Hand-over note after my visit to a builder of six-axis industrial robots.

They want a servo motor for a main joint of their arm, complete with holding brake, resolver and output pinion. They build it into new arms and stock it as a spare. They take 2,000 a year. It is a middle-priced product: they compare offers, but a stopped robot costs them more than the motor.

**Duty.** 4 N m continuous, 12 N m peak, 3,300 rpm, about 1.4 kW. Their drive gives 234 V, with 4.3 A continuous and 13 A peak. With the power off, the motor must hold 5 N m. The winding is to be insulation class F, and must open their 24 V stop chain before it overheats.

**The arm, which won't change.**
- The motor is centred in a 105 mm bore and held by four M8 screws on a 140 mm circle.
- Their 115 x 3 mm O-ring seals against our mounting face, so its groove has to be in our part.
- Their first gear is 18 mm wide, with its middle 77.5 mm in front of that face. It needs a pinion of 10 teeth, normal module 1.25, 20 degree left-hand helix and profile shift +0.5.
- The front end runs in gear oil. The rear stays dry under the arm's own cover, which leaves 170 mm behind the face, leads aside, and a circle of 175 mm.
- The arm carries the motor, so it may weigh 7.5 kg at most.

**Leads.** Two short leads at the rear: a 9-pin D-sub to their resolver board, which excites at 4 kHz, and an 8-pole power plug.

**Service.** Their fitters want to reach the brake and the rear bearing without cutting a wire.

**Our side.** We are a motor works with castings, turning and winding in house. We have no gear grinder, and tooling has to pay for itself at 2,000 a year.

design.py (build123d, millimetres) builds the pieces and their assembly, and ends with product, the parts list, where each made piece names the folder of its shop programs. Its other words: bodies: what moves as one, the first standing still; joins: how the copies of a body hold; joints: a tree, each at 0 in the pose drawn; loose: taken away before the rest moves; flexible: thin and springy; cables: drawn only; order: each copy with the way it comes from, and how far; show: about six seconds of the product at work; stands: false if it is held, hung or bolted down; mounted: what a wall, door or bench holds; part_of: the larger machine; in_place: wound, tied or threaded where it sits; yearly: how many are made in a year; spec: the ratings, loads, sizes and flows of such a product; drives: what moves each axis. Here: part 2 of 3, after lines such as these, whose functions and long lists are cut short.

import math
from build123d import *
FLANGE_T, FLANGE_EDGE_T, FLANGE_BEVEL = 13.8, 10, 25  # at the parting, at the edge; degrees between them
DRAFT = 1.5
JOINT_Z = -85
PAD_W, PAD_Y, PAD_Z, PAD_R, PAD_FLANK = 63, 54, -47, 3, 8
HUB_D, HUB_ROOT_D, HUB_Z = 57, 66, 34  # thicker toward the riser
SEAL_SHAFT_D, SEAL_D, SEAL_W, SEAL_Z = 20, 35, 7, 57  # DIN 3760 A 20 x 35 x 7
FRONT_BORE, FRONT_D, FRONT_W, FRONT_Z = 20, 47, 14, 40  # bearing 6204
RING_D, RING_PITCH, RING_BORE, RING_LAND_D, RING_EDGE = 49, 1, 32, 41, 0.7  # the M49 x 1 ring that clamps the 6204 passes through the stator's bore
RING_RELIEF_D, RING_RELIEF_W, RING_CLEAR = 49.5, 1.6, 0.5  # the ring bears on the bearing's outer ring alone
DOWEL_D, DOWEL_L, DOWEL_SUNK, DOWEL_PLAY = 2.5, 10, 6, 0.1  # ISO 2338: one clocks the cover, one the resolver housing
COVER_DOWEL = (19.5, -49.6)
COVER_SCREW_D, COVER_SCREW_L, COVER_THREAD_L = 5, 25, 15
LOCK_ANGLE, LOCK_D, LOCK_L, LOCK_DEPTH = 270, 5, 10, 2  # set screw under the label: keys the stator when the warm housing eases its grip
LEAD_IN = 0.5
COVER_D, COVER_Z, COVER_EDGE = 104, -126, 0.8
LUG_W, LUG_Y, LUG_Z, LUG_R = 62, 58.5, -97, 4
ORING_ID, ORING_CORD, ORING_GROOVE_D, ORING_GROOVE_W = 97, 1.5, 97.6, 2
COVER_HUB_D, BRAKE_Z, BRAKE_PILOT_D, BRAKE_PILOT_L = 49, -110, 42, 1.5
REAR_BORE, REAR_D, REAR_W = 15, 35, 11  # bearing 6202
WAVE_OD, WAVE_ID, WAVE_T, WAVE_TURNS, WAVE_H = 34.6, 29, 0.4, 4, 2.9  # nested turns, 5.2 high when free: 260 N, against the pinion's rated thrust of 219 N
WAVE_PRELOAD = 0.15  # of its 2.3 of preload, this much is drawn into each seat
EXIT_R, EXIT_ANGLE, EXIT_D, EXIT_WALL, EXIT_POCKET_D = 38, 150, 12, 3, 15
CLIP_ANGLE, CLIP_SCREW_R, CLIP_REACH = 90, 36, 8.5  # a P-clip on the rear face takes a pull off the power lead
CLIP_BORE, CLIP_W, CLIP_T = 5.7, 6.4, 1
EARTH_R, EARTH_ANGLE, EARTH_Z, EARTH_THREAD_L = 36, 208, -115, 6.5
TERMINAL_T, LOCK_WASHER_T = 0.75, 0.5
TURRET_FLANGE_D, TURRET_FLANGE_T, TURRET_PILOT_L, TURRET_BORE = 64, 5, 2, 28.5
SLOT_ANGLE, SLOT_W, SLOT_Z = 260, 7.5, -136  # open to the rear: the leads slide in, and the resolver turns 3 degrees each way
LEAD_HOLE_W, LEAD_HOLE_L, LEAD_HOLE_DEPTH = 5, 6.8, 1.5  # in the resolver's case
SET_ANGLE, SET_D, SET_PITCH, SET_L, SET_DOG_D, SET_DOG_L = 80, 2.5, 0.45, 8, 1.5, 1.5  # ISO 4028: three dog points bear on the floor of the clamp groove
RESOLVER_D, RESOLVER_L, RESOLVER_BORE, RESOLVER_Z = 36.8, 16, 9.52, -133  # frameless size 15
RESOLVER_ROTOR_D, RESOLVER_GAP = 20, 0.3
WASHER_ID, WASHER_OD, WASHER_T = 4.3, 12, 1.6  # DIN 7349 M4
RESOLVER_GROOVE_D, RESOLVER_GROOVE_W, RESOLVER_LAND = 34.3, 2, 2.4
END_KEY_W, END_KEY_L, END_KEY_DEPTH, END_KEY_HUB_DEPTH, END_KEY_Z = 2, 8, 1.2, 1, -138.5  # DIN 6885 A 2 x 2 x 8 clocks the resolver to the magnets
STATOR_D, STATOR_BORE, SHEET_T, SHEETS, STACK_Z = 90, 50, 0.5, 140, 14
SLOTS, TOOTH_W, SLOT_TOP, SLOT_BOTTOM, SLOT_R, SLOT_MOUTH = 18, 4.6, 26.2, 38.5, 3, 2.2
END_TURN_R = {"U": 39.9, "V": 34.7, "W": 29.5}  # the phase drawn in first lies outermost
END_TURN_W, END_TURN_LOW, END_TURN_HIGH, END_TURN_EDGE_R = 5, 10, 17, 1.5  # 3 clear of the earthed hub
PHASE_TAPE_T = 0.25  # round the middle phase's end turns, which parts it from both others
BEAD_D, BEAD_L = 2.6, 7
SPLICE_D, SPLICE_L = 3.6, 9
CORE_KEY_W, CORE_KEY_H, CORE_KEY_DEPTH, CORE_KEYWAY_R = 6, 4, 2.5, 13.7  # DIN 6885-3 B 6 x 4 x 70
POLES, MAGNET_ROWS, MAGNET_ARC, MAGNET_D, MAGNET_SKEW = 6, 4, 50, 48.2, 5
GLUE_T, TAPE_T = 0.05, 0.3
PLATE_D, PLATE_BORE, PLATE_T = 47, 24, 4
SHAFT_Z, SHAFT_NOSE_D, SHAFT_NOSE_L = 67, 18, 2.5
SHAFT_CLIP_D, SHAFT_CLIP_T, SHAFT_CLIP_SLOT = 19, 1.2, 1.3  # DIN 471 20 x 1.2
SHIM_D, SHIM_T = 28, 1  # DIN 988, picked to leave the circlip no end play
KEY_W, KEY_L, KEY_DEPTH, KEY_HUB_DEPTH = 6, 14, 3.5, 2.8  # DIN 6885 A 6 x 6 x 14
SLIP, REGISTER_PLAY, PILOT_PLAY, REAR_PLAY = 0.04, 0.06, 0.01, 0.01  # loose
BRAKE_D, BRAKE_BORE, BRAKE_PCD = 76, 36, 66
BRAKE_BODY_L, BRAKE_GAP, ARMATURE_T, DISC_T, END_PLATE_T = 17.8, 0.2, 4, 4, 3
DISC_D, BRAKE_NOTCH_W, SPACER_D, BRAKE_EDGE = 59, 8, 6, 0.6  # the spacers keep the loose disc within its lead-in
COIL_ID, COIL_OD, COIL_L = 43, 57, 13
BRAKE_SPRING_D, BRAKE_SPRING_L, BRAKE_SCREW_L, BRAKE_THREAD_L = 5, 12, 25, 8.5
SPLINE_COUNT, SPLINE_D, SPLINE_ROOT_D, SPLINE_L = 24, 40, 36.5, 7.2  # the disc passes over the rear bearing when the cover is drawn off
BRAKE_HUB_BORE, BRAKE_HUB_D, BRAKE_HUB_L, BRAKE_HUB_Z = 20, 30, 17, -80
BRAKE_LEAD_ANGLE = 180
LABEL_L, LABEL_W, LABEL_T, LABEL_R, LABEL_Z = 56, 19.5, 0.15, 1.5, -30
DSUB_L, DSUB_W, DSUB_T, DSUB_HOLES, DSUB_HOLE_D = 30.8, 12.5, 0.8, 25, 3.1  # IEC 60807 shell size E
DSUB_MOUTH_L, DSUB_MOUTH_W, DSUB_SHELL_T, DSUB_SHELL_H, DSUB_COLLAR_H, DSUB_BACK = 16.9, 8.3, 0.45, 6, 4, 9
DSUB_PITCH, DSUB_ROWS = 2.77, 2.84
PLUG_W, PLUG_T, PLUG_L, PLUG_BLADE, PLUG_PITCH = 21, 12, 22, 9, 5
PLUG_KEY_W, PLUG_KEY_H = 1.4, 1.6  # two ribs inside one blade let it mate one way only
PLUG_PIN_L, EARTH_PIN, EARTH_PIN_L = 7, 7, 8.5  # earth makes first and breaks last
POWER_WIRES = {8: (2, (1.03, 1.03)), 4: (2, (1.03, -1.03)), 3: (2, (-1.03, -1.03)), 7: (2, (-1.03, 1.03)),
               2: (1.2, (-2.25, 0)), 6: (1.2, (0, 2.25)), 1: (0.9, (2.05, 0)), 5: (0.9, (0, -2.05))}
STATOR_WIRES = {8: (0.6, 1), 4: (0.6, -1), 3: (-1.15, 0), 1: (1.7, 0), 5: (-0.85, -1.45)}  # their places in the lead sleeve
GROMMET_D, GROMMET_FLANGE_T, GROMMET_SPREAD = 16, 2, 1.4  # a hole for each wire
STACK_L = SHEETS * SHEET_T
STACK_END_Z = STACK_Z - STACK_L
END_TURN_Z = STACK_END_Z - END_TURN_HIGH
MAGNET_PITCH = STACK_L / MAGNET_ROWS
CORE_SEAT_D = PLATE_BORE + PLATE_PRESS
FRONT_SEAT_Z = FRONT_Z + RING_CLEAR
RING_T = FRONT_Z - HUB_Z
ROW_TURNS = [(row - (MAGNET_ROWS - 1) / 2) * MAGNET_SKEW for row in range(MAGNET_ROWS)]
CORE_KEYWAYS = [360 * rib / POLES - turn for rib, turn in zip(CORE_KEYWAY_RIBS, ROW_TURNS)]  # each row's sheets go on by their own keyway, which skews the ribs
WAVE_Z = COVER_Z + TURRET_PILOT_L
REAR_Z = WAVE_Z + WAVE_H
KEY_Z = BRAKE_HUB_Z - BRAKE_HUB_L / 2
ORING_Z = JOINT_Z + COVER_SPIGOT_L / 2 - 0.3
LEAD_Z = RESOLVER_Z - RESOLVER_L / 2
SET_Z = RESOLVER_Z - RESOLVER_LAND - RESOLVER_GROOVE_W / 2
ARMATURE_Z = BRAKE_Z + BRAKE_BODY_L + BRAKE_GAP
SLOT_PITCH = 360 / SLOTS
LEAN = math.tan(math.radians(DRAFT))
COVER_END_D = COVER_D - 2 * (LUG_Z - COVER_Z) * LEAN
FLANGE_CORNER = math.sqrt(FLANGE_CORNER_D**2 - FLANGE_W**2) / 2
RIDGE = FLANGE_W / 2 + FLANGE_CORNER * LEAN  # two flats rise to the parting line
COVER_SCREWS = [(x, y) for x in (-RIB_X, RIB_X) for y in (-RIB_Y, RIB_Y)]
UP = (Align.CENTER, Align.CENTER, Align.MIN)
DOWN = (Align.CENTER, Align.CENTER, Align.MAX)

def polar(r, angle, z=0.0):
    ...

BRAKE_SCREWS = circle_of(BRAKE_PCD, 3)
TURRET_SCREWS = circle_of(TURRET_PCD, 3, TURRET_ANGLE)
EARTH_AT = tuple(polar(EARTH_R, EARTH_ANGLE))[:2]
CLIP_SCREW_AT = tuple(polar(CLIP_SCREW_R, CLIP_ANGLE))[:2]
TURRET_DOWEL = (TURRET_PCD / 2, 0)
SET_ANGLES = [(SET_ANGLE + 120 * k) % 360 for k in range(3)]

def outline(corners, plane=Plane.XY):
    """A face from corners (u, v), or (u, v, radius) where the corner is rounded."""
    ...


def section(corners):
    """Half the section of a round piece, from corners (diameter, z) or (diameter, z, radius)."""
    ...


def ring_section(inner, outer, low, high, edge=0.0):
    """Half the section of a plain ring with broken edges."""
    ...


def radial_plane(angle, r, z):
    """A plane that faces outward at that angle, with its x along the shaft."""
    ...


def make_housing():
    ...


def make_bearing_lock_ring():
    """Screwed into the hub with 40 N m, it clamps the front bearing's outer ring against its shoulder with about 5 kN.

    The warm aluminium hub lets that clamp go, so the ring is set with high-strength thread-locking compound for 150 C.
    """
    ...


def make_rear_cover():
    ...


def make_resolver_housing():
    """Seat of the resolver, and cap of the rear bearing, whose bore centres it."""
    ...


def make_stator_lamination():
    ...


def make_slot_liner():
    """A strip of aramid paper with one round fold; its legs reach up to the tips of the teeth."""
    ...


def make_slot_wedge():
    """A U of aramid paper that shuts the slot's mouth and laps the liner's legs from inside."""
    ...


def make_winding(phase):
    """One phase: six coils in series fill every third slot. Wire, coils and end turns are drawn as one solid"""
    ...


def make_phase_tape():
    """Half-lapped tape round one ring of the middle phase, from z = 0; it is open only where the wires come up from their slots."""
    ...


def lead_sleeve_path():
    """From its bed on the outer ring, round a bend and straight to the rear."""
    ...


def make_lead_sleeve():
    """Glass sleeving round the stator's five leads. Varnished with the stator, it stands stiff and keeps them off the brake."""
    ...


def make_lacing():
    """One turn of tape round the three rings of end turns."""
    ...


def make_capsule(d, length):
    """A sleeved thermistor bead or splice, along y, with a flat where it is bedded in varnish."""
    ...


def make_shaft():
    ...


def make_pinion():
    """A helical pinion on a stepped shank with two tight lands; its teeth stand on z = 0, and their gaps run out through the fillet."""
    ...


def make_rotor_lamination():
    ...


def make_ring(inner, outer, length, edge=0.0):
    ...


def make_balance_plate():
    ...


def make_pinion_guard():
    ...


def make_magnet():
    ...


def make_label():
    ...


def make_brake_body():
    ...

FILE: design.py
def brake_plate(bore, thickness):
    """A steel plate of the brake, with broken edges, and notched for the heads of the mounting screws."""
    with BuildPart() as plate:
        revolve(ring_section(bore, BRAKE_D, 0, thickness, BRAKE_EDGE), Axis.Z)
        with BuildSketch():
            with PolarLocations(BRAKE_PCD / 2 + BRAKE_NOTCH_W / 2, 3):
                SlotOverall(2 * BRAKE_NOTCH_W, BRAKE_NOTCH_W)
        extrude(amount=thickness, mode=Mode.SUBTRACT)
    return plate.part


def make_brake_armature():
    with BuildPart() as armature:
        add(brake_plate(BRAKE_BORE, ARMATURE_T))
        with PolarLocations(BRAKE_PCD / 2, 3, 60):
            Cylinder(SPACER_D / 2 + 0.05, ARMATURE_T, align=UP, mode=Mode.SUBTRACT)
    return armature.part


def make_brake_plate():
    with BuildPart() as plate:
        add(brake_plate(SPLINE_D + 1.5, END_PLATE_T))
        with BuildSketch(Plane.XY.offset(END_PLATE_T)):  # three countersunk screw heads
            with PolarLocations(BRAKE_PCD / 2, 3, 60):
                Circle(3.3)
                Circle(3, mode=Mode.SUBTRACT)
                RegularPolygon(1, 6, major_radius=False)
        extrude(amount=-1, mode=Mode.SUBTRACT)
    return plate.part


def spline_face(play):
    pitch, tip, root = 360 / SPLINE_COUNT, SPLINE_D / 2 + play, SPLINE_ROOT_D / 2 + play
    tooth = [(root, -0.33), (tip, -0.16), (tip, 0.16), (root, 0.33)]
    return outline([tuple(polar(r, (k + part) * pitch))[:2] for k in range(SPLINE_COUNT) for r, part in tooth])


def make_brake_disc():
    with BuildPart() as disc:
        revolve(section([(SPLINE_ROOT_D, 0), (DISC_D, 0), (DISC_D, DISC_T), (SPLINE_ROOT_D + 4 * BRAKE_EDGE, DISC_T), (SPLINE_ROOT_D, DISC_T - BRAKE_EDGE)]), Axis.Z)
        extrude(spline_face(0.08), DISC_T, mode=Mode.SUBTRACT)
    return disc.part


def make_brake_hub():
    with BuildPart() as hub:
        extrude(spline_face(0), BRAKE_HUB_L)
        neck = BRAKE_HUB_L - SPLINE_L  # the teeth begin with a lead-in for the disc
        revolve(section([(BRAKE_HUB_D - 1, 0), (BRAKE_HUB_D, LEAD_IN), (BRAKE_HUB_D, neck), (SPLINE_ROOT_D - 1, neck), (SPLINE_D + 1, neck + 1), (SPLINE_D + 1, 0)]), Axis.Z, mode=Mode.SUBTRACT)
        with BuildSketch():
            Circle(BRAKE_HUB_BORE / 2)
            Rectangle(BRAKE_HUB_BORE / 2 + KEY_HUB_DEPTH, KEY_W, align=(Align.MIN, Align.CENTER))
        extrude(amount=BRAKE_HUB_L, mode=Mode.SUBTRACT)
    return hub.part


# ======================================================================== Resolver

def make_resolver_stator():
    bore = RESOLVER_ROTOR_D + 2 * RESOLVER_GAP
    with BuildPart() as stator:
        revolve(ring_section(bore, RESOLVER_D, 0, RESOLVER_L, 0.3), Axis.Z)
        for z in (RESOLVER_LAND, RESOLVER_L - RESOLVER_LAND - RESOLVER_GROOVE_W):  # clamp grooves
            revolve(ring_section(RESOLVER_GROOVE_D, RESOLVER_D + 1, z, z + RESOLVER_GROOVE_W), Axis.Z, mode=Mode.SUBTRACT)
        for z in (0, RESOLVER_L - 1):  # the potted windings lie below the ends
            revolve(ring_section(bore + 3, RESOLVER_D - 3, z, z + 1), Axis.Z, mode=Mode.SUBTRACT)
        with BuildSketch(radial_plane(SLOT_ANGLE, RESOLVER_D / 2, RESOLVER_L / 2)):
            SlotOverall(LEAD_HOLE_L, LEAD_HOLE_W)
        extrude(amount=-LEAD_HOLE_DEPTH, mode=Mode.SUBTRACT)
    return stator.part


def make_resolver_rotor():
    with BuildPart() as rotor:
        revolve(ring_section(RESOLVER_BORE, RESOLVER_ROTOR_D, 0, RESOLVER_L, 0.3), Axis.Z)
        revolve(ring_section(RESOLVER_ROTOR_D - 5, RESOLVER_ROTOR_D + 1, 6, 7.5), Axis.Z, mode=Mode.SUBTRACT)  # between transformer and winding
        with BuildSketch():  # the keyway lies at its electrical zero
            Rectangle(RESOLVER_BORE / 2 + END_KEY_HUB_DEPTH, END_KEY_W, align=(Align.MIN, Align.CENTER))
        extrude(amount=RESOLVER_L, mode=Mode.SUBTRACT)
    return rotor.part


# ======================================================================== Standard parts

def make_bearing_ring(bore, d, width, outer):
    """The outer ring, in one with its shields and its track of balls, or the inner ring with its raceway."""
    pitch, ball, land = (bore + d) / 2, 0.23 * (d - bore), bore + 0.32 * (d - bore)
    with BuildPart() as ring:
        if outer:
            revolve(ring_section(land + 0.55, d, 0, width, 0.3), Axis.Z)
        else:
            revolve(ring_section(bore, land, 0, width, 0.3), Axis.Z)
        with Locations((0, 0, width / 2)):
            Torus(pitch / 2, ball / 2, mode=Mode.ADD if outer else Mode.SUBTRACT)
    return ring.part


def make_shaft_seal():
    r, h, w = SEAL_SHAFT_D / 2, (SEAL_D - SEAL_SHAFT_D) / 2, SEAL_W
    case = [(0.93, 0), (1, 0.1), (1, 0.9), (0.93, 1), (0.76, 1), (0.72, 0.95), (0.72, 0.28)]
    lip = [(0.3, 0.28), (0.25, 0.42), (0.3, 0.56), (0.3, 0.76), (0.36, 0.8), (0.36, 0.88), (0.3, 0.95), (0.23, 0.95), (-0.01, 0.72), (0.205, 0.28), (0.22, 0)]
    with BuildPart() as seal:
        with BuildSketch(Plane.XZ):
            add(outline([(r + a * h, b * w) for a, b in case] + [(r + a * w, b * w) for a, b in lip]))
            with Locations((r + 0.34 * w, 0.66 * w)):
                Circle(0.07 * w)  # garter spring
        revolve(axis=Axis.Z)
    return seal.part


def make_shaft_circlip():
    inner, lug, wide, hole, gap = SHAFT_CLIP_D / 2, 4, 2.6, 2, 3.6
    across = gap / 2 + lug / 2
    with BuildPart() as ring:
        with BuildSketch() as flat:
            with Locations((0, 0.2 * wide)):
                Circle(inner + 0.8 * wide)
            with Locations((-across, -0.6 * inner), (across, -0.6 * inner)):
                Rectangle(lug, inner + lug, align=(Align.CENTER, Align.MAX))
            Circle(inner + lug, mode=Mode.INTERSECT)
            Circle(inner, mode=Mode.SUBTRACT)
            Rectangle(gap, inner + 2 * lug, align=(Align.CENTER, Align.MAX), mode=Mode.SUBTRACT)
            fillet(flat.vertices(), 0.15 * wide)
            down = math.sqrt((inner + lug - hole) ** 2 - across**2)
            with Locations((-across, -down), (across, -down)):
                Circle(hole / 2, mode=Mode.SUBTRACT)
        extrude(amount=SHAFT_CLIP_T)
    return ring.part


def make_wave_spring():
    """Its turns lie in one another, and are drawn as one"""
    rise = (WAVE_H - WAVE_TURNS * WAVE_T) / 2 + WAVE_PRELOAD
    rims = [Edge.make_spline([polar(d / 2, a, rise + rise * math.cos(math.radians(3 * a))) for a in range(0, 360, 10)], periodic=True) for d in (WAVE_ID, WAVE_OD)]
    with BuildPart() as spring:
        extrude(Face.make_surface_from_curves(*rims), amount=WAVE_TURNS * WAVE_T, dir=(0, 0, 1))
    return spring.part


def make_key(length, width, height, round_ends=True):
    with BuildPart() as key:
        with BuildSketch():
            (SlotOverall if round_ends else Rectangle)(length, width)
        extrude(amount=height)
        chamfer(key.edges().group_by(Axis.Z)[0] + key.edges().group_by(Axis.Z)[-1], width / 20)
    return key.part


def make_dowel():
    with BuildPart() as dowel:
        Cylinder(DOWEL_D / 2, DOWEL_L, align=UP)
        chamfer(dowel.edges().filter_by(GeomType.CIRCLE), DOWEL_D / 10)
    return dowel.part


def make_o_ring():
    """Stretched a little onto its groove."""
    with BuildPart() as ring:
        Torus((ORING_ID + ORING_CORD) / 2 + 0.15, ORING_CORD / 2)
    return ring.part


def make_grommet():
    """Each wire slides in a tight hole of its own."""
    with BuildPart() as grommet:
        revolve(section([(0, -GROMMET_FLANGE_T), (GROMMET_D, -GROMMET_FLANGE_T, 0.8), (GROMMET_D, 0, 0.8), (EXIT_D, 0), (EXIT_D, EXIT_WALL), (EXIT_D + 1.4, EXIT_WALL),
                         (EXIT_D + 1.4, EXIT_WALL + 0.5), (EXIT_D - 1, EXIT_WALL + 2), (0, EXIT_WALL + 2)]), Axis.Z)
        for d, (outward, across) in POWER_WIRES.values():
            with Locations((GROMMET_SPREAD * outward, GROMMET_SPREAD * across)):
                Hole(d / 2)
    return grommet.part


def make_lead_clip():
    """A P-clip, shut, on z = 0: the screw is at the origin, and the lead runs along y."""
    r = CLIP_BORE / 2 + CLIP_T
    with BuildPart() as clip:
        with BuildSketch(Plane.XZ):
            with Locations((CLIP_REACH, r)):
                Circle(r)
            with Locations((-CLIP_W / 2, 0)):
                Rectangle(CLIP_REACH + CLIP_W / 2, 2 * CLIP_T, align=Align.MIN)
            with Locations((CLIP_REACH, r)):
                Circle(CLIP_BORE / 2, mode=Mode.SUBTRACT)
        extrude(amount=CLIP_W / 2, both=True)
        fillet(clip.edges().filter_by(Axis.Z).group_by(Axis.X)[0], 0.4 * CLIP_W)
        Hole(1.7)
    return clip.part


def make_earth_terminal():
    with BuildPart() as terminal:
        with BuildSketch():
            Circle(4)
            Rectangle(7, 2.8, align=(Align.MIN, Align.CENTER))
            Circle(2.15, mode=Mode.SUBTRACT)
        extrude(amount=TERMINAL_T)
        with BuildSketch(Plane.YZ.offset(6.2)):
            with Locations((0, 1.9)):
                Circle(1.9)
                Circle(1.1, mode=Mode.SUBTRACT)
        extrude(amount=5)
    return terminal.part


def make_screw(d, length, head_d, head_h, key=0.0, crown=0.0):
    """A cap head, or a pan or button head whose rim is rounded by crown; without a key's size it has a cross recess."""
    rim = [(head_d, head_h, crown)] if crown else [(head_d, head_h - 0.1 * d), (head_d - 0.2 * d, head_h)]
    with BuildPart() as screw:
        revolve(section([(0, -length), (0.76 * d, -length), (d, 0.12 * d - length), (d, 0), (head_d, 0), *rim, (0, head_h)]), Axis.Z)
        if key:
            with BuildSketch(Plane.XY.offset(head_h)):
                RegularPolygon(key / 2, 6, major_radius=False)
            extrude(amount=-0.55 * head_h, mode=Mode.SUBTRACT)
        else:
            wing = [(-d / 2, head_h), (-d / 6, 0.3 * head_h), (d / 6, 0.3 * head_h), (d / 2, head_h)]
            for plane in (Plane.XZ, Plane.YZ):
                extrude(outline(wing, plane), d / 10, both=True, mode=Mode.SUBTRACT)
    return screw.part


def make_set_screw(d, length, dog_d=0.0, dog_l=0.0):
    """With a flat point, or a dog point of that size."""
    tip = [(dog_d, -length), (dog_d, dog_l - length), (d, dog_l + (d - dog_d) / 2 - length)] if dog_d else [(0.77 * d, -length), (d, 0.12 * d - length)]
    with BuildPart() as screw:
        revolve(section([(0, -length), *tip, (d, -0.1 * d), (0.8 * d, 0), (0, 0)]), Axis.Z)
        with BuildSketch():
            RegularPolygon(d / 4, 6, major_radius=False)
        extrude(amount=-0.6 * d, mode=Mode.SUBTRACT)
    return screw.part


# ======================================================================== Plugs and sleeves

DSUB_PINS = [((2 - k) * DSUB_PITCH, -DSUB_ROWS / 2) for k in range(5)] + [((1.5 - k) * DSUB_PITCH, DSUB_ROWS / 2) for k in range(4)]
RESOLVER_WIRES = {1: "black", 2: "yellow", 3: "#e89a9a", 6: "red", 7: "blue", 8: "#f3eaa0"}  # by pin
PLUG_PINS = [((k - 1.5) * (PLUG_PITCH - 0.2), y) for y in (PLUG_PITCH / 2, -PLUG_PITCH / 2) for k in range(4)]


def d_face(grow, z):
    """The D of the shell's mouth, grown all round."""
    x, y, slant = DSUB_MOUTH_L / 2 + grow, DSUB_MOUTH_W / 2 + grow, math.tan(math.radians(10))
    wide, narrow, r = x + 0.4, x + 0.4 - 2 * y * slant, 2.5 + grow
    return outline([(-wide, -y, r), (wide, -y, r), (narrow, y, r), (-narrow, y, r)], Plane.XY.offset(z))


def make_dsub_shell():
    with BuildPart() as shell:
        with BuildSketch():
            RectangleRounded(DSUB_L, DSUB_W, 1.3)
            with GridLocations(DSUB_HOLES, 0, 2, 1):
                Circle(DSUB_HOLE_D / 2, mode=Mode.SUBTRACT)
        extrude(amount=-DSUB_T)
        extrude(d_face(DSUB_SHELL_T, 0), DSUB_SHELL_H)
        extrude(d_face(1.1, 0), -DSUB_COLLAR_H)
        extrude(d_face(0, -DSUB_BACK), DSUB_BACK + DSUB_SHELL_H, mode=Mode.SUBTRACT)
        with Locations((0, 0, DSUB_SHELL_H / 2)):  # earthing dimples
            with GridLocations(3.8, DSUB_MOUTH_W + 2 * DSUB_SHELL_T, 3, 2):
                Box(2, 0.5, 2.6, mode=Mode.SUBTRACT)
    return shell.part


def make_dsub_insert():
    with BuildPart() as insert:
        extrude(d_face(0, 0), -DSUB_COLLAR_H)
        extrude(d_face(0.8, -DSUB_COLLAR_H), DSUB_COLLAR_H - DSUB_BACK)
        with Locations(*DSUB_PINS):
            Cylinder(0.5, DSUB_BACK, align=DOWN, mode=Mode.SUBTRACT)
    return insert.part


def make_pin(d, back, front):
    with BuildPart() as pin:
        revolve(section([(0, -back), (d, -back), (d, front, 0.4 * d), (0, front)]), Axis.Z)
    return pin.part


def make_plug_body():
    """Eight-pole crimp plug, along z from its back: two blades guard the pins, one of them keyed, and a latch reaches forward on each narrow side."""
    with BuildPart() as plug:
        Box(PLUG_W, PLUG_T, PLUG_L, align=UP)
        with Locations((0, 0, PLUG_L - 1)):
            with GridLocations(0, PLUG_T - 1, 1, 2):
                Box(PLUG_W, 2, PLUG_BLADE + 1, align=UP)
        with Locations(*[(k * (PLUG_PITCH - 0.2), (PLUG_T - 3 - PLUG_KEY_H) / 2, PLUG_L) for k in (0, 1)]):
            Box(PLUG_KEY_W, PLUG_KEY_H, PLUG_BLADE, align=UP)
        with GridLocations(PLUG_W, 0, 2, 1):
            Box(2.4, 5, PLUG_L, align=UP, mode=Mode.SUBTRACT)
        for side in (-1, 1):
            latch = [(-2, PLUG_L), (-2, PLUG_L - 4), (-0.4, PLUG_L - 5), (-0.4, 4), (1.8, 4), (1.8, 7), (0.6, 7.5), (0.6, 13), (1.4, 13), (0.6, PLUG_L),
                     (0.6, PLUG_L + PLUG_BLADE), (-0.4, PLUG_L + PLUG_BLADE), (-1.4, PLUG_L + PLUG_BLADE - 2), (-0.7, PLUG_L + PLUG_BLADE - 2), (-0.7, PLUG_L)]
            extrude(outline([(side * (PLUG_W / 2 + x), z) for x, z in latch], Plane.XZ), 1.8, both=True)
        for z in (0, 13):
            with Locations((0, 0, z)):
                with GridLocations(PLUG_W, PLUG_T - 2, 2, 2):
                    Box(1.6, 2, 3, align=UP)
        with Locations(*PLUG_PINS):
            Cylinder(0.8, PLUG_L, align=UP, mode=Mode.SUBTRACT)
            Cylinder(1.7, 6, align=UP, mode=Mode.SUBTRACT)
    return plug.part


SIGNAL_WAY = [polar(20, SLOT_ANGLE, LEAD_Z), polar(26, SLOT_ANGLE, LEAD_Z), (-5.5, -33, -139), (-3, -40, -138), (3, -44, -138.5), (12, -45.5, -139.5),
              (23, -46, -141.5), (30.5, -46, -146), (35, -47.5, -152.5), (36.5, -50, -158)]
SIGNAL_SLEEVE = [(0, 4.8), (0.14, 4.8), (0.36, 6.8), (0.6, 6), (0.8, 4.8), (1, 5)]  # share of the way, diameter
POWER_WAY = [(22.5, 31, -136), (27.5, 25.5, -139), (33, 20.5, -144), (38.5, 17.5, -150)]
POWER_SLEEVE = [(0, 7.6), (1, 7.6)]
SLEEVE_T = 0.3


def make_sleeve(way, sizes):
    path = Edge.make_spline([Vector(p) for p in way])
    with BuildPart() as sleeve:
        for wall, mode in ((0, Mode.ADD), (SLEEVE_T, Mode.SUBTRACT)):
            rings = [Face(Wire.make_circle(d / 2 - wall, Plane(path @ t, z_dir=path % t))) for t, d in sizes]
            sweep(rings, path, multisection=True, mode=mode)
    return sleeve.part


# ======================================================================== Places

FOOT_R, FOOT_Z = RIDGE * math.cos(math.radians(DRAFT)), -FLANGE_EDGE_T - FLANGE_CORNER * LEAN * math.tan(math.radians(FLANGE_BEVEL))
RIM_R, RIM_Z = COVER_END_D / 2 + COVER_EDGE * LEAN, COVER_Z + COVER_EDGE
TILT = math.degrees(math.atan((FOOT_R - RIM_R) / (FOOT_Z - RIM_Z)))
POSE = Pos(0, 0, -(Rot(0, 90 - TILT, 0) * Pos(FOOT_R, 0, FOOT_Z)).position.Z) * Rot(0, 90 - TILT, 0) * Rot(0, 0, DRAFT)
DSUB_PLACE = Location((25, -71, -150.5), (39, -21, -24))
PLUG_PLACE = Location((33, 13, -168), (178, -29, -8))
EARTH_PLACE = Location((*EARTH_AT, EARTH_Z), (0, 0, EARTH_ANGLE - 102))
PHASE_ANGLES = {"U": 0, "V": SLOT_PITCH, "W": 2 * SLOT_PITCH}  # the slots hold +U, -V, +W, -U, +V, -W in turn
BEAD_ANGLES = {"U": 40, "V": 0, "W": 300}
SPLICE_ANGLE = 260
CLIP_PLACE = Rot(0, 0, CLIP_ANGLE) * Location((CLIP_SCREW_R, 0, COVER_Z), (180, 0, 0))


def at(z, angle=0, r=0):
    """A place on the shaft's axis, or r from it, turned by angle."""
    return POSE * Rot(0, 0, angle) * Pos(r, 0, z)


def from_rear(x, y, z):
    """The place of a screw that is driven from the rear."""
    return POSE * Location((x, y, z), (180, 0, 0))


def point(p, place=Location()):
    return list((POSE * place * Pos(Vector(p))).position)


def way(v, place=Location()):
    return list(Vector(point(v, place)) - Vector(point((0, 0, 0), place)))


# ======================================================================== Leads
# Motor supply: the cabinet's drive gives three phases of 234 V, 4.3 A rated and 13 A peak, to power plug pins 8 (U), 4 (V) and 3 (W) (1 mm2).
# The sequence U, V, W turns the shaft clockwise, seen from the pinion (IEC 60034-8).
# Earth: pin 7 to the ring terminal on its own locked screw in the cover (1 mm2); the bare joint faces carry it on to housing and stator.
# Brake supply: 24 V, 0.6 A from the cabinet's brake contactor to pins 2 and 6; a stop cuts this rail and the drive, and the springs brake.
# Thermistors: three PTC beads in series, one on each phase, to pins 1 and 5 and the cabinet's 24 V stop chain.
# The drive limits and fuses the phases
# The power lead has 125 of free length outside. With clip and grommet loose it slides in, and the cover comes off the shaft with no wire cut.
# Resolver: 4 kHz excitation from the arm's measuring board on D-sub pins 3 and 8; X on pins 6 and 1, Y on 7 and 2.

def lead(d, colour, points):
    return {"d": d, "finish": f"{colour} plastic", "through": [["frame", point(p)] for p in points]}


def along_path(path, across, offset, shares):
    """Points along a sleeve or bundle, offset from its middle; across is the offset's first direction."""
    across, points = Vector(across), []
    for share in shares:
        along = path % share
        across = (across - along * across.dot(along)).normalized()
        points.append(path @ share + across * offset[0] + across.cross(along) * offset[1])
    return points


def into_plug(place, pin, depths):
    return [(place * Pos(*pin, z)).position for z in depths]


def power_bundle():
    """The middle of the power lead, from the grommet round the resolver housing, through the clip and the sleeve."""
    clipped = [(CLIP_PLACE * Pos(CLIP_REACH, y, CLIP_BORE / 2 + CLIP_T)).position for y in (-CLIP_W / 2, 0, CLIP_W / 2)]
    arch = [polar(EXIT_R + out, EXIT_ANGLE - turn, COVER_Z - back) for out, turn, back in ((0, 0, 3), (0, 0.3, 5), (0.3, 4, 9.4), (1.5, 14, 12), (3.7, 28, 9.6), (5.8, 43, 5.2))]
    return Edge.make_spline([*arch, *clipped, polar(43.4, 71, COVER_Z - 5.6), *map(Vector, POWER_WAY)])

def power_tail(pin, steps):
    """Through the grommet and along the bundle, for so many of its 24 steps."""
    outward, across = offset = POWER_WIRES[pin][1]
    hole = polar(EXIT_R + GROMMET_SPREAD * outward, EXIT_ANGLE) + polar(GROMMET_SPREAD * across, EXIT_ANGLE + 90)
    bundled = along_path(POWER_BUNDLE, polar(1, EXIT_ANGLE), offset, [k / 24 for k in range(steps + 1)])
    return [*(hole + Vector(0, 0, COVER_Z + z) for z in (EXIT_WALL + 2, 1.5, -GROMMET_FLANGE_T)), *bundled[2:]]


def sleeved_tail(pin, sag):
    """From the grommet through the sleeve to a pin of the power plug."""
    tail, entry = power_tail(pin, 24), into_plug(PLUG_PLACE, PLUG_PINS[pin - 1], (0, 3, 6))
    return [*tail, (tail[-1] + entry[0]) / 2 + Vector(sag, 0, 0), *entry]


def thermistor_tail(pin, shift, parting):
    """From the grommet, out of the bundle by the points parting, and beside the sleeve to a pin of the power plug."""
    loop = [Vector(p) + Vector(0, shift, 1.2 * shift) for p in ((18, 27, -138), (26, 18.5, -141), (33, 13, -143.5), (40, 11, -146), (44.5, 14, -151), (43, 20, -157), (36, 21, -160))]
    return [*power_tail(pin, 13), *map(Vector, parting), *loop, *into_plug(PLUG_PLACE, PLUG_PINS[pin - 1], (-2, 2, 6))]


def past_brake(pin):
    """Through the lead sleeve, from the end turns to the floor of the cover."""
    shares = (1, 0.8, 0.6, 0.45, 0.34, 0.28, 0.22, 0.16, 0.1, 0.05, 0)
    return along_path(lead_sleeve_path(), polar(1, EXIT_ANGLE), STATOR_WIRES[pin], shares)[::-1]


def over_end_turns(r, first, last, lift):
    steps = max(2, round(abs(last - first) / 15))
    return [polar(r[0] + (r[1] - r[0]) * k / steps, first + (last - first) * k / steps, END_TURN_Z - lift) for k in range(steps + 1)]


def phase_lead(phase, pin, colour, first, lift):
    """From its ring at the angle first, over the end turns to the lead sleeve and on to the plug."""
    r, sleeved = END_TURN_R[phase], past_brake(pin)
    mouth = math.hypot(sleeved[0].X, sleeved[0].Y)
    rising = over_end_turns((r, mouth + (r - END_TURN_R["U"]) / 3), first + 14, EXIT_ANGLE - 27, lift)
    return lead(2, colour, [polar(r, first, END_TURN_Z + PHASE_TAPE_T), *rising, *sleeved, *sleeved_tail(pin, 2.5)])


def bead_end(phase, side):
    return polar(END_TURN_R[phase], BEAD_ANGLES[phase], END_TURN_Z - 0.4 * BEAD_D) + polar(side * BEAD_L / 2, BEAD_ANGLES[phase] + 90)


def resolver_lead(k, pin):
    offset = tuple(polar(0.9, 60 * k))[:2]
    sleeved = along_path(Edge.make_spline([Vector(p) for p in SIGNAL_WAY]), (0, 0, 1), offset, [n / 14 for n in range(15)])
    entry = into_plug(DSUB_PLACE, DSUB_PINS[pin - 1], (-DSUB_BACK - 2, -DSUB_BACK))
    start = sleeved[0] - polar(20 - RESOLVER_D / 2 + LEAD_HOLE_DEPTH, SLOT_ANGLE)
    return lead(0.8, RESOLVER_WIRES[pin], [start, *sleeved[1:], sleeved[-1] + Vector(0, -3.5, -3.5), entry[0] + Vector(2, 3.5, -2), *entry])


U, V, W = (END_TURN_R[phase] for phase in "UVW")
SPLICE_END = polar(V, SPLICE_ANGLE, END_TURN_Z - 0.4 * SPLICE_D) - polar(SPLICE_L / 2, SPLICE_ANGLE + 90)
POWER_BUNDLE = power_bundle()
CABLES = [
    phase_lead("U", 8, "#8c3a2a", 95, 1.5),
    phase_lead("V", 4, "#d6cf5a", 74, 3.4),
    phase_lead("W", 3, "black", 60, 3),
    lead(2, "#3f9a3c", [*into_plug(EARTH_PLACE * Location((0, 0, 1.9), (0, 90, 0)), (0, 0), (8, 12)), polar(36.3, EXIT_ANGLE + 27, -113.2), polar(36.4, EXIT_ANGLE + 13, -113.6),
                        polar(36.5, EXIT_ANGLE + 5, -116.4), *sleeved_tail(EARTH_PIN, 3)]),
    *[lead(1.2, "#7f8fd6", [polar(COIL_OD / 2 + 1 + 0.7 * side, BRAKE_LEAD_ANGLE, z) for z in (BRAKE_Z + BRAKE_BODY_L - COIL_L + 1, BRAKE_Z)]
           + [polar(31 + 0.7 * side, BRAKE_LEAD_ANGLE - 8, -115), polar(r, EXIT_ANGLE + turn, -117), *sleeved_tail(pin, 2.5)]) for side, pin, r, turn in ((-1, 2, 33, 7), (1, 6, 35.8, 11))],
    *[lead(1.2, "#b87333", [polar(r, SPLICE_ANGLE - 26, END_TURN_Z + PHASE_TAPE_T), polar((r + V) / 2, SPLICE_ANGLE - 17, END_TURN_Z - 2.6), SPLICE_END + polar((r - V) / 6, SPLICE_ANGLE)])
      for r in (U, V, W)],
    lead(0.9, "yellow", [bead_end("U", -1), *over_end_turns((U - 0.5, V + 0.5), 27, 13, 1), bead_end("V", 1)]),
    lead(0.9, "yellow", [bead_end("V", -1), *over_end_turns((V - 0.5, W + 0.5), 345, 317, 1), bead_end("W", 1)]),
    lead(0.9, "yellow", [bead_end("U", 1), *over_end_turns((U + 1, U + 1.8), 55, 122, 1.4), *past_brake(1), *thermistor_tail(1, -0.5, [(13, 44.3, -133.4), (15.5, 38, -137.6)])]),
    lead(0.9, "yellow", [bead_end("W", -1), *(polar(r, angle, END_TURN_Z - 1) for r, angle in ((W + 1, 287), (W + 4, 284), (V + 2, 288))), *over_end_turns((V + 2.6, V + 2.6), 300, 360, 1),
                         *over_end_turns((V + 2.4, V + 2.4), 20, 65, 2.2), *over_end_turns((V + 2.6, V + 3.2), 85, 122, 4.2), *past_brake(5), *thermistor_tail(5, 0.5, [(12, 40.3, -128.4), (15, 34.5, -131.5)])]),
    *[resolver_lead(k, pin) for k, pin in enumerate(RESOLVER_WIRES)],
]


# ======================================================================== Product

def copies(name, count):
    return [f"{name}-{k + 1}" for k in range(count)]


def put(names, direction, travel):
    return {"put": [names] if isinstance(names, str) else names, "from": way(direction), "travel": travel}


FRONT, REAR = (0, 0, 1), (0, 0, -1)
ORANGE = "#ec6420 paint"
BRAKE = "spring-applied servo holding brake 6 N m, 24 V 14 W, 76 x 29"
RESOLVER = "frameless brushless resolver size 15, one speed, 4 kHz, rotor with keyway"
SIGNAL_PLUG = "D-sub 9 male crimp plug"
POWER_PLUG = "8-pole keyed rectangular crimp plug with removable pins, 250 V 13 A"
WIRE = {"bought": "enamelled copper wire 0.85 mm, class F, six coils of 25 turns wound in place", "material": "copper", "finish": "copper", "grams": 200}
STATOR_SHEETS, ROTOR_SHEETS = copies("Stator lamination", SHEETS), copies("Rotor lamination", SHEETS)
LINERS, WEDGES, LACINGS, MAGNETS = copies("Slot liner", SLOTS), copies("Slot wedge", SLOTS), copies("Lacing", 2 * SLOTS), copies("Magnet", POLES * MAGNET_ROWS)
BRAKE_PARTS = ["Brake body-1", "Brake coil-1", *copies("Brake spring", 6), "Brake armature-1", "Brake disc-1", "Brake end plate-1"]
SIGNAL_PARTS = ["Signal plug shell-1", "Signal plug insert-1", *copies("Signal plug pin", len(RESOLVER_WIRES))]
POWER_PARTS = ["Power plug body-1", *copies("Power plug pin", len(PLUG_PINS) - 1), "Power plug earth pin-1"]
MAGNET_ANGLES = [turn + 360 * (k + 0.5) / POLES for turn in ROW_TURNS for k in range(POLES)]

if __name__ == "__main__":
    stator_lamination, rotor_lamination = make_stator_lamination(), make_rotor_lamination()
    liner, wedge, lacing, bead = make_slot_liner(), make_slot_wedge(), make_lacing(), make_capsule(BEAD_D, BEAD_L)
    magnet, balance_plate, shaft_circlip = make_magnet(), make_balance_plate(), make_shaft_circlip()
    brake_spring = make_ring(BRAKE_SPRING_D - 1.8, BRAKE_SPRING_D, BRAKE_SPRING_L)
    cover_screw, brake_screw = make_screw(COVER_SCREW_D, COVER_SCREW_L, 9.5, 3.7, crown=2.2), make_screw(4, BRAKE_SCREW_L, 7, 4, 3)
    turret_screw, set_screw = make_screw(3, 10, 5.5, 3, 2.5), make_set_screw(SET_D, SET_L, SET_DOG_D, SET_DOG_L)
    dsub_pin, plug_pin = make_pin(1, DSUB_BACK, 5), make_pin(1.6, PLUG_L - 6, PLUG_PIN_L)
    phase_tape, dowel = make_phase_tape(), make_dowel()
    slots = [k * SLOT_PITCH for k in range(SLOTS)]
    middle, lace = STACK_Z - STACK_L / 2, (STACK_L + END_TURN_LOW + END_TURN_HIGH) / 2
    assembly = Compound(children=[
        at(0) * make_housing(),  # Housing-1
        at(0) * make_rear_cover(),  # Rear cover-1
        at(0) * make_resolver_housing(),  # Resolver housing-1
        *[at(STACK_END_Z + k * SHEET_T) * stator_lamination for k in range(SHEETS)],  # Stator lamination
        *[at(STACK_END_Z, a) * liner for a in slots],  # Slot liner
        *[at(STACK_END_Z, a) * wedge for a in slots],  # Slot wedge
        at(middle, PHASE_ANGLES["U"]) * make_winding("U"),  # Winding U-1
        at(middle, PHASE_ANGLES["V"]) * make_winding("V"),  # Winding V-1
        at(middle, PHASE_ANGLES["W"]) * make_winding("W"),  # Winding W-1
        *[at(z, PHASE_ANGLES["V"]) * Rot(flip, 0, 0) * phase_tape for z, flip in ((STACK_END_Z - END_TURN_LOW, 180), (STACK_Z + END_TURN_LOW, 0))],  # Phase tape
        at(0) * make_lead_sleeve(),  # Lead sleeve-1
        *[at(middle + end * lace, a + SLOT_PITCH / 2, END_TURN_R["V"]) * lacing for end in (-1, 1) for a in slots],  # Lacing
        *[at(END_TURN_Z - 0.4 * BEAD_D, a, END_TURN_R[phase]) * bead for phase, a in BEAD_ANGLES.items()],  # Thermistor
        at(END_TURN_Z - 0.4 * SPLICE_D, SPLICE_ANGLE, END_TURN_R["V"]) * make_capsule(SPLICE_D, SPLICE_L),  # Star splice-1
        POSE * radial_plane(LOCK_ANGLE, STATOR_D / 2 - LOCK_DEPTH + LOCK_L, LABEL_Z).location * make_set_screw(LOCK_D, LOCK_L),  # Stator lock screw-1
        at(0) * make_shaft(),  # Shaft-1
        at(SHAFT_Z) * make_pinion(),  # Pinion-1
        at(SHAFT_Z) * make_pinion_guard(),  # Pinion guard-1
        *[at(STACK_Z - (k + 1) * SHEET_T, -CORE_KEYWAYS[k * MAGNET_ROWS // SHEETS]) * rotor_lamination for k in range(SHEETS)],  # Rotor lamination
        POSE * radial_plane(0, CORE_SEAT_D / 2 - CORE_KEY_DEPTH, middle).location * make_key(STACK_L, CORE_KEY_W, CORE_KEY_H, round_ends=False),  # Core key-1
        *[at(z) * balance_plate for z in (STACK_Z, STACK_END_Z - PLATE_T)],  # Balance plate
        *[at(STACK_Z - (k // POLES + 1) * MAGNET_PITCH, a - MAGNET_ARC / 2) * magnet for k, a in enumerate(MAGNET_ANGLES)],  # Magnet
        at(STACK_END_Z) * make_ring(MAGNET_D, MAGNET_D + 2 * TAPE_T, STACK_L),  # Rotor band-1
        at(FRONT_Z) * make_bearing_ring(FRONT_BORE, FRONT_D, FRONT_W, outer=True),  # Front bearing outer ring-1
        at(FRONT_Z) * make_bearing_ring(FRONT_BORE, FRONT_D, FRONT_W, outer=False),  # Front bearing inner ring-1
        at(REAR_Z) * make_bearing_ring(REAR_BORE, REAR_D, REAR_W, outer=True),  # Rear bearing outer ring-1
        at(REAR_Z) * make_bearing_ring(REAR_BORE, REAR_D, REAR_W, outer=False),  # Rear bearing inner ring-1
        at(HUB_Z) * make_bearing_lock_ring(),  # Bearing lock ring-1
        at(FRONT_Z + FRONT_W) * make_ring(FRONT_BORE + SLIP, SHIM_D, SHIM_T),  # Shim ring-1
        *[at(z) * shaft_circlip for z in (FRONT_Z + FRONT_W + SHIM_T, BRAKE_HUB_Z - BRAKE_HUB_L - SHAFT_CLIP_T)],  # Shaft circlip
        at(WAVE_Z - WAVE_PRELOAD) * make_wave_spring(),  # Wave spring-1
        at(SEAL_Z) * make_shaft_seal(),  # Shaft seal-1
        at(ORING_Z) * make_o_ring(),  # Cover O-ring-1
        *[from_rear(x, y, LUG_Z) * cover_screw for x, y in COVER_SCREWS],  # Cover screw
        POSE * radial_plane(0, BRAKE_HUB_BORE / 2 - KEY_DEPTH, KEY_Z).location * make_key(KEY_L, KEY_W, KEY_W),  # Key-1
        POSE * radial_plane(0, (RESOLVER_BORE - 0.02) / 2 - END_KEY_DEPTH, END_KEY_Z).location * make_key(END_KEY_L, END_KEY_W, END_KEY_W),  # Resolver key-1
        *[from_rear(x, y, z + DOWEL_SUNK) * dowel for (x, y), z in ((COVER_DOWEL, JOINT_Z), (TURRET_DOWEL, COVER_Z))],  # Dowel
        at(BRAKE_HUB_Z - BRAKE_HUB_L) * make_brake_hub(),  # Brake hub-1
        at(BRAKE_Z) * make_brake_body(),  # Brake body-1
        at(BRAKE_Z + BRAKE_BODY_L - COIL_L) * make_ring(COIL_ID, COIL_OD, COIL_L - 0.5),  # Brake coil-1
        *[at(ARMATURE_Z - BRAKE_SPRING_L, a, BRAKE_PCD / 2) * brake_spring for a in range(30, 360, 60)],  # Brake spring
        at(ARMATURE_Z) * make_brake_armature(),  # Brake armature-1
        at(ARMATURE_Z + ARMATURE_T) * make_brake_disc(),  # Brake disc-1
        at(ARMATURE_Z + ARMATURE_T + DISC_T) * make_brake_plate(),  # Brake end plate-1
        *[POSE * Pos(x, y, BRAKE_Z + BRAKE_BODY_L) * brake_screw for x, y in BRAKE_SCREWS],  # Brake screw
        *[from_rear(x, y, COVER_Z - TURRET_FLANGE_T) * turret_screw for x, y in TURRET_SCREWS],  # Resolver housing screw
        at(RESOLVER_Z - RESOLVER_L) * make_resolver_stator(),  # Resolver stator-1
        at(RESOLVER_Z - RESOLVER_L) * make_resolver_rotor(),  # Resolver rotor-1
        at(RESOLVER_Z - RESOLVER_L - WASHER_T) * make_ring(WASHER_ID, WASHER_OD, WASHER_T),  # Resolver washer-1
        from_rear(0, 0, RESOLVER_Z - RESOLVER_L - WASHER_T) * make_screw(4, 10, 7.6, 2.2, 2.5, 1.9),  # Resolver screw-1
        *[POSE * radial_plane(a, RESOLVER_GROOVE_D / 2 + SET_L, SET_Z).location * set_screw for a in SET_ANGLES],  # Set screw
        at(COVER_Z, EXIT_ANGLE, EXIT_R) * make_grommet(),  # Grommet-1
        POSE * CLIP_PLACE * make_lead_clip(),  # Lead clip-1
        from_rear(*CLIP_SCREW_AT, COVER_Z - 2 * CLIP_T) * make_screw(3, 8, 5.6, 2.4, crown=1.4),  # Lead clip screw-1
        POSE * EARTH_PLACE * make_earth_terminal(),  # Earth terminal-1
        POSE * Pos(*EARTH_AT, EARTH_Z + TERMINAL_T) * make_ring(4.3, 9, LOCK_WASHER_T),  # Earth washer-1
        POSE * Pos(*EARTH_AT, EARTH_Z + TERMINAL_T + LOCK_WASHER_T) * make_screw(4, 6, 8, 3.1, crown=1.8),  # Earth screw-1
        at(0) * make_sleeve(SIGNAL_WAY, SIGNAL_SLEEVE),  # Signal sleeve-1
        at(0) * make_sleeve(POWER_WAY, POWER_SLEEVE),  # Power sleeve-1
        POSE * DSUB_PLACE * make_dsub_shell(),  # Signal plug shell-1
        POSE * DSUB_PLACE * make_dsub_insert(),  # Signal plug insert-1
        *[POSE * DSUB_PLACE * Pos(*DSUB_PINS[pin - 1]) * dsub_pin for pin in RESOLVER_WIRES],  # Signal plug pin
        POSE * PLUG_PLACE * make_plug_body(),  # Power plug body-1
        *[POSE * PLUG_PLACE * Pos(x, y, PLUG_L) * plug_pin for pin, (x, y) in enumerate(PLUG_PINS, 1) if pin != EARTH_PIN],  # Power plug pin
        POSE * PLUG_PLACE * Pos(*PLUG_PINS[EARTH_PIN - 1], PLUG_L) * make_pin(1.6, PLUG_L - 6, EARTH_PIN_L),  # Power plug earth pin-1
        POSE * Location((0, -PAD_Y, LABEL_Z), (90, 0, 0)) * make_label(),  # Label-1
    ])

product = {
    "name": "Robot joint servo motor with brake, resolver and pinion",
    "yearly": 2000,
    "pieces": {
        "Housing": {"folder": "housing", "material": "aluminium A356", "finish": ORANGE,
                    "threads": [{"male": False, "d": RING_D, "pitch": RING_PITCH, "from": [0, 0, HUB_Z], "to": [0, 0, FRONT_SEAT_Z - RING_RELIEF_W]}]},
        "Bearing lock ring": {"folder": "bearing_lock_ring", "material": "free-cutting steel 11SMnPb30", "finish": "blackened steel",
                              "threads": [{"male": True, "d": RING_D, "pitch": RING_PITCH, "from": [0, 0, 0], "to": [0, 0, RING_T]}]},
        "Rear cover": {"folder": "rear_cover", "material": "aluminium A356", "finish": ORANGE},
        "Resolver housing": {"folder": "resolver_housing", "material": "aluminium 6061-T6", "finish": "aluminium"},
        "Stator lamination": {"folder": "stator_lamination", "material": "electrical steel M400-50A", "finish": "grey steel"},
        # Liners and wedges are of calendered aramid paper, for insulation class F
        "Slot liner": {"folder": "slot_liner", "material": "aramid paper", "finish": "#efe6cf plastic"},
        "Slot wedge": {"folder": "slot_wedge", "material": "aramid paper", "finish": "#efe6cf plastic"},
        "Winding U": WIRE,
        "Winding V": WIRE,
        "Winding W": WIRE,
        "Phase tape": {"bought": "aramid insulating tape 10 x 0.13, class F, wound in place half lapped", "material": "fabric", "finish": "#e6d8a8 plastic", "grams": 1.2},
        "Lead sleeve": {"bought": "glass braid sleeving 4.5 mm bore, class F, 4 kV, 45 long", "material": "fabric", "finish": "#e6d8a8 plastic", "grams": 0.4},
        "Lacing": {"bought": "polyester lacing cord, flat braid 1.5 mm", "material": "fabric", "finish": "white fabric", "grams": 0.03},
        # The beads trip 25 K under class F, which covers the hot spot in the slots
        "Thermistor": {"bought": "PTC winding thermistor 130 C, DIN 44082", "material": "ceramic", "finish": "blue plastic", "grams": 0.2},
        "Star splice": {"bought": "insulated crimp splice 2.5 mm2, 20 A", "material": "copper", "finish": "white plastic", "grams": 0.5},
        "Stator lock screw": {"bought": "ISO4026 M5x10"},
        "Shaft": {"folder": "shaft", "material": "alloy steel 42CrMo4", "finish": "bright steel"},
        "Pinion": {"folder": "pinion", "material": "case-hardening steel 16MnCr5", "finish": "bright steel"},
        "Pinion guard": {"folder": "pinion_guard", "material": "TPE", "finish": "black plastic"},
        "Rotor lamination": {"folder": "rotor_lamination", "material": "electrical steel M400-50A", "finish": "grey steel"},
        "Balance plate": {"folder": "balance_plate", "material": "aluminium 6061-T6", "finish": "aluminium"},
        "Magnet": {"bought": "sintered NdFeB arc magnet N42UH, 48.2 x 42.1 x 17.4, 50 degrees", "material": "NdFeB", "finish": "nickel", "grams": 7.8},
        "Rotor band": {"bought": "glass banding tape 0.3 mm with epoxy, wound in place", "material": "glass fibre", "finish": "#c9b67a plastic", "grams": 6},
        # Both bearings are shielded, with C3 play and high-temperature grease; the names give only their sizes
        "Front bearing outer ring": {"bought": "BEARING 6204"},
        "Front bearing inner ring": {"bought": "BEARING 6204"},
        "Rear bearing outer ring": {"bought": "BEARING 6202"},
        "Rear bearing inner ring": {"bought": "BEARING 6202"},
        "Shim ring": {"bought": "shim ring 20 x 28 x 1, steel, DIN 988", "material": "steel strip, cold rolled", "finish": "steel", "grams": 2.4},
        "Shaft circlip": {"bought": "shaft circlip DIN 471 20 x 1.2, groove 19 x 1.3", "material": "spring steel", "finish": "blackened spring steel", "grams": 1.3},
        "Wave spring": {"bought": "nested wave spring for bearing 6202, 34.6 x 29, 4 turns of 0.4, 260 N", "material": "spring steel", "finish": "bright steel", "grams": 3.5, "flexible": True},
        "Shaft seal": {"bought": "rotary shaft seal 20 x 35 x 7, type A, FKM", "material": "rubber FKM", "finish": "black rubber", "grams": 10},
        "Cover O-ring": {"bought": "ORING 97x1.5"},
        "Cover screw": {"bought": "ISO7045 M5x25", "finish": ORANGE},
        "Key": {"bought": "parallel key DIN6885 A 6 x 6 x 14, steel C45", "material": "steel C45", "finish": "bright steel", "grams": 3.6},
        "Core key": {"bought": "low parallel key DIN6885-3 B 6 x 4 x 70, steel C45", "material": "steel C45", "finish": "bright steel", "grams": 13},
        "Resolver key": {"bought": "parallel key DIN6885 A 2 x 2 x 8, steel C45", "material": "steel C45", "finish": "bright steel", "grams": 0.24},
        "Dowel": {"bought": "ISO2338 2.5x10"},
        "Brake hub": {"bought": "splined brake hub, 24 teeth, bore 20 with keyway", "material": "steel C45", "finish": "blackened steel", "grams": 73},
        "Brake body": {"bought": BRAKE, "material": "mild steel S235", "finish": "zinc steel", "grams": 358},
        "Brake coil": {"bought": BRAKE, "material": "copper", "finish": "copper", "grams": 75},
        "Brake spring": {"bought": BRAKE, "material": "spring steel", "finish": "bright steel", "grams": 0.6},
        "Brake armature": {"bought": BRAKE, "material": "mild steel S235", "finish": "grey steel", "grams": 102},
        "Brake disc": {"bought": BRAKE, "material": "friction lining", "finish": "#2b2826 plastic", "grams": 12},
        "Brake end plate": {"bought": BRAKE, "material": "mild steel S235", "finish": "zinc steel", "grams": 70},
        "Brake screw": {"bought": "ISO4762 M4x25"},
        "Resolver housing screw": {"bought": "ISO4762 M3x10", "finish": "zinc steel"},
        "Resolver stator": {"bought": RESOLVER, "material": "stainless steel 304", "finish": "stainless steel", "grams": 55},
        "Resolver rotor": {"bought": RESOLVER, "material": "stainless steel 304", "finish": "grey steel", "grams": 22},
        "Resolver washer": {"bought": "thick washer DIN 7349 M4, 12 x 1.6, 200 HV", "material": "steel C45", "finish": "zinc steel", "grams": 1.2},
        "Resolver screw": {"bought": "ISO7380 M4x10"},
        "Set screw": {"bought": "dog point set screw ISO 4028 M2.5 x 8, 45H", "material": "bolt steel 23MnB4", "finish": "zinc steel", "grams": 0.2,
                      "threads": [{"male": True, "d": SET_D, "pitch": SET_PITCH, "from": [0, 0, 0], "to": [0, 0, SET_DOG_L - SET_L]}]},
        "Grommet": {"bought": "push-in multi-wire silicone grommet for a 12 mm hole, 3 mm panel, 180 C", "material": "silicone", "finish": "black rubber", "grams": 1, "flexible": True},
        "Lead clip": {"bought": "heat-stabilised nylon P-clip 6 mm, 6.4 wide, M3, 120 C", "material": "PA6", "finish": "black plastic", "grams": 0.3, "flexible": True},
        "Lead clip screw": {"bought": "ISO7045 M3x8"},
        "Earth terminal": {"bought": "bare crimp ring terminal M4, 0.5-1.5 mm2", "material": "copper", "finish": "tin", "grams": 0.6},
        "Earth washer": {"bought": "DIN137 M4"},
        "Earth screw": {"bought": "ISO7045 M4x6"},
        "Signal sleeve": {"bought": "silicone sleeving 4 mm bore, 72 long", "material": "silicone", "finish": "#f5a21b plastic", "grams": 0.5},
        "Power sleeve": {"bought": "silicone sleeving 7 mm bore, 25 long", "material": "silicone", "finish": "#e8901a plastic", "grams": 0.2},
        "Signal plug shell": {"bought": SIGNAL_PLUG, "material": "steel DC01", "finish": "tin", "grams": 3.5},
        "Signal plug insert": {"bought": SIGNAL_PLUG, "material": "PBT-GF30 V0", "finish": "black plastic", "grams": 1.4},
        "Signal plug pin": {"bought": SIGNAL_PLUG, "material": "brass C260", "finish": "gold", "grams": 0.1},
        "Power plug body": {"bought": POWER_PLUG, "material": "PA6 V0", "finish": "#26262a plastic", "grams": 6},
        "Power plug pin": {"bought": POWER_PLUG, "material": "brass C260", "finish": "gold", "grams": 0.4},
        "Power plug earth pin": {"bought": POWER_PLUG, "material": "brass C260", "finish": "gold", "grams": 0.4},
        "Label": {"folder": "label", "material": "PET", "finish": "white plastic"},
    },
    "bodies": {
        "frame": ["Housing-1"],
        "rotor": ["Shaft-1", "Pinion-1", *ROTOR_SHEETS, *copies("Balance plate", 2), *MAGNETS, "Rotor band-1",
                  "Front bearing inner ring-1", "Rear bearing inner ring-1", *copies("Shaft circlip", 2), "Shim ring-1", "Key-1", "Core key-1", "Resolver key-1", "Brake hub-1", "Brake disc-1",
                  "Resolver rotor-1", "Resolver washer-1", "Resolver screw-1"],
        "guard": ["Pinion guard-1"],
    },
    # The bearing lock ring and all screws but the earth screw are set with thread-locking compound, which no join names
    "joins": [
        *[[a, b, "weld"] for a, b in zip(STATOR_SHEETS, STATOR_SHEETS[1:])],  # laser seams in the six notches
        *[[sheet, "Housing-1", "press"] for sheet in STATOR_SHEETS],  # shrunk in
        # Varnish bonds all that lies in the stator to all that it touches, and the lacing binds all three phases; one partner is named
        *[[liner, STATOR_SHEETS[SHEETS // 2], "glue"] for liner in LINERS],
        *[[f"Winding {'UVW'[k % 3]}-1", wedge, "glue"] for k, wedge in enumerate(WEDGES)],
        *[[f"Winding {'UVW'[k % 3]}-1", liner, "glue"] for k, liner in enumerate(LINERS)],
        *[[lacing, "Winding U-1", "tie"] for lacing in LACINGS],
        *[[tape, "Winding V-1", "glue"] for tape in copies("Phase tape", 2)],
        *[[bead, bed, "glue"] for bead, bed in zip(copies("Thermistor", 3), ("Winding U-1", "Phase tape-1", "Winding W-1"))],
        ["Star splice-1", "Phase tape-1", "glue"],
        ["Lead sleeve-1", "Winding U-1", "glue"],
        *[[piece, "Shaft-1", "press"] for piece in (*ROTOR_SHEETS, *copies("Balance plate", 2), "Pinion-1", "Front bearing inner ring-1", "Rear bearing inner ring-1")],
        # Each magnet is glued to the 35 sheets under it; the middle one is named
        *[[magnet, ROTOR_SHEETS[(2 * (k // POLES) + 1) * SHEETS // (2 * MAGNET_ROWS)], "glue"] for k, magnet in enumerate(MAGNETS)],
        *[["Rotor band-1", magnet, "glue"] for magnet in MAGNETS],
        ["Shaft seal-1", "Housing-1", "press"],
        ["Front bearing outer ring-1", "Housing-1", "press"],
        ["Dowel-1", "Housing-1", "press"],
        ["Dowel-2", "Rear cover-1", "press"],
        *[[clip, "Shaft-1", "snap"] for clip in copies("Shaft circlip", 2)],
        ["Grommet-1", "Rear cover-1", "snap"],
        ["Label-1", "Housing-1", "glue"],
    ],
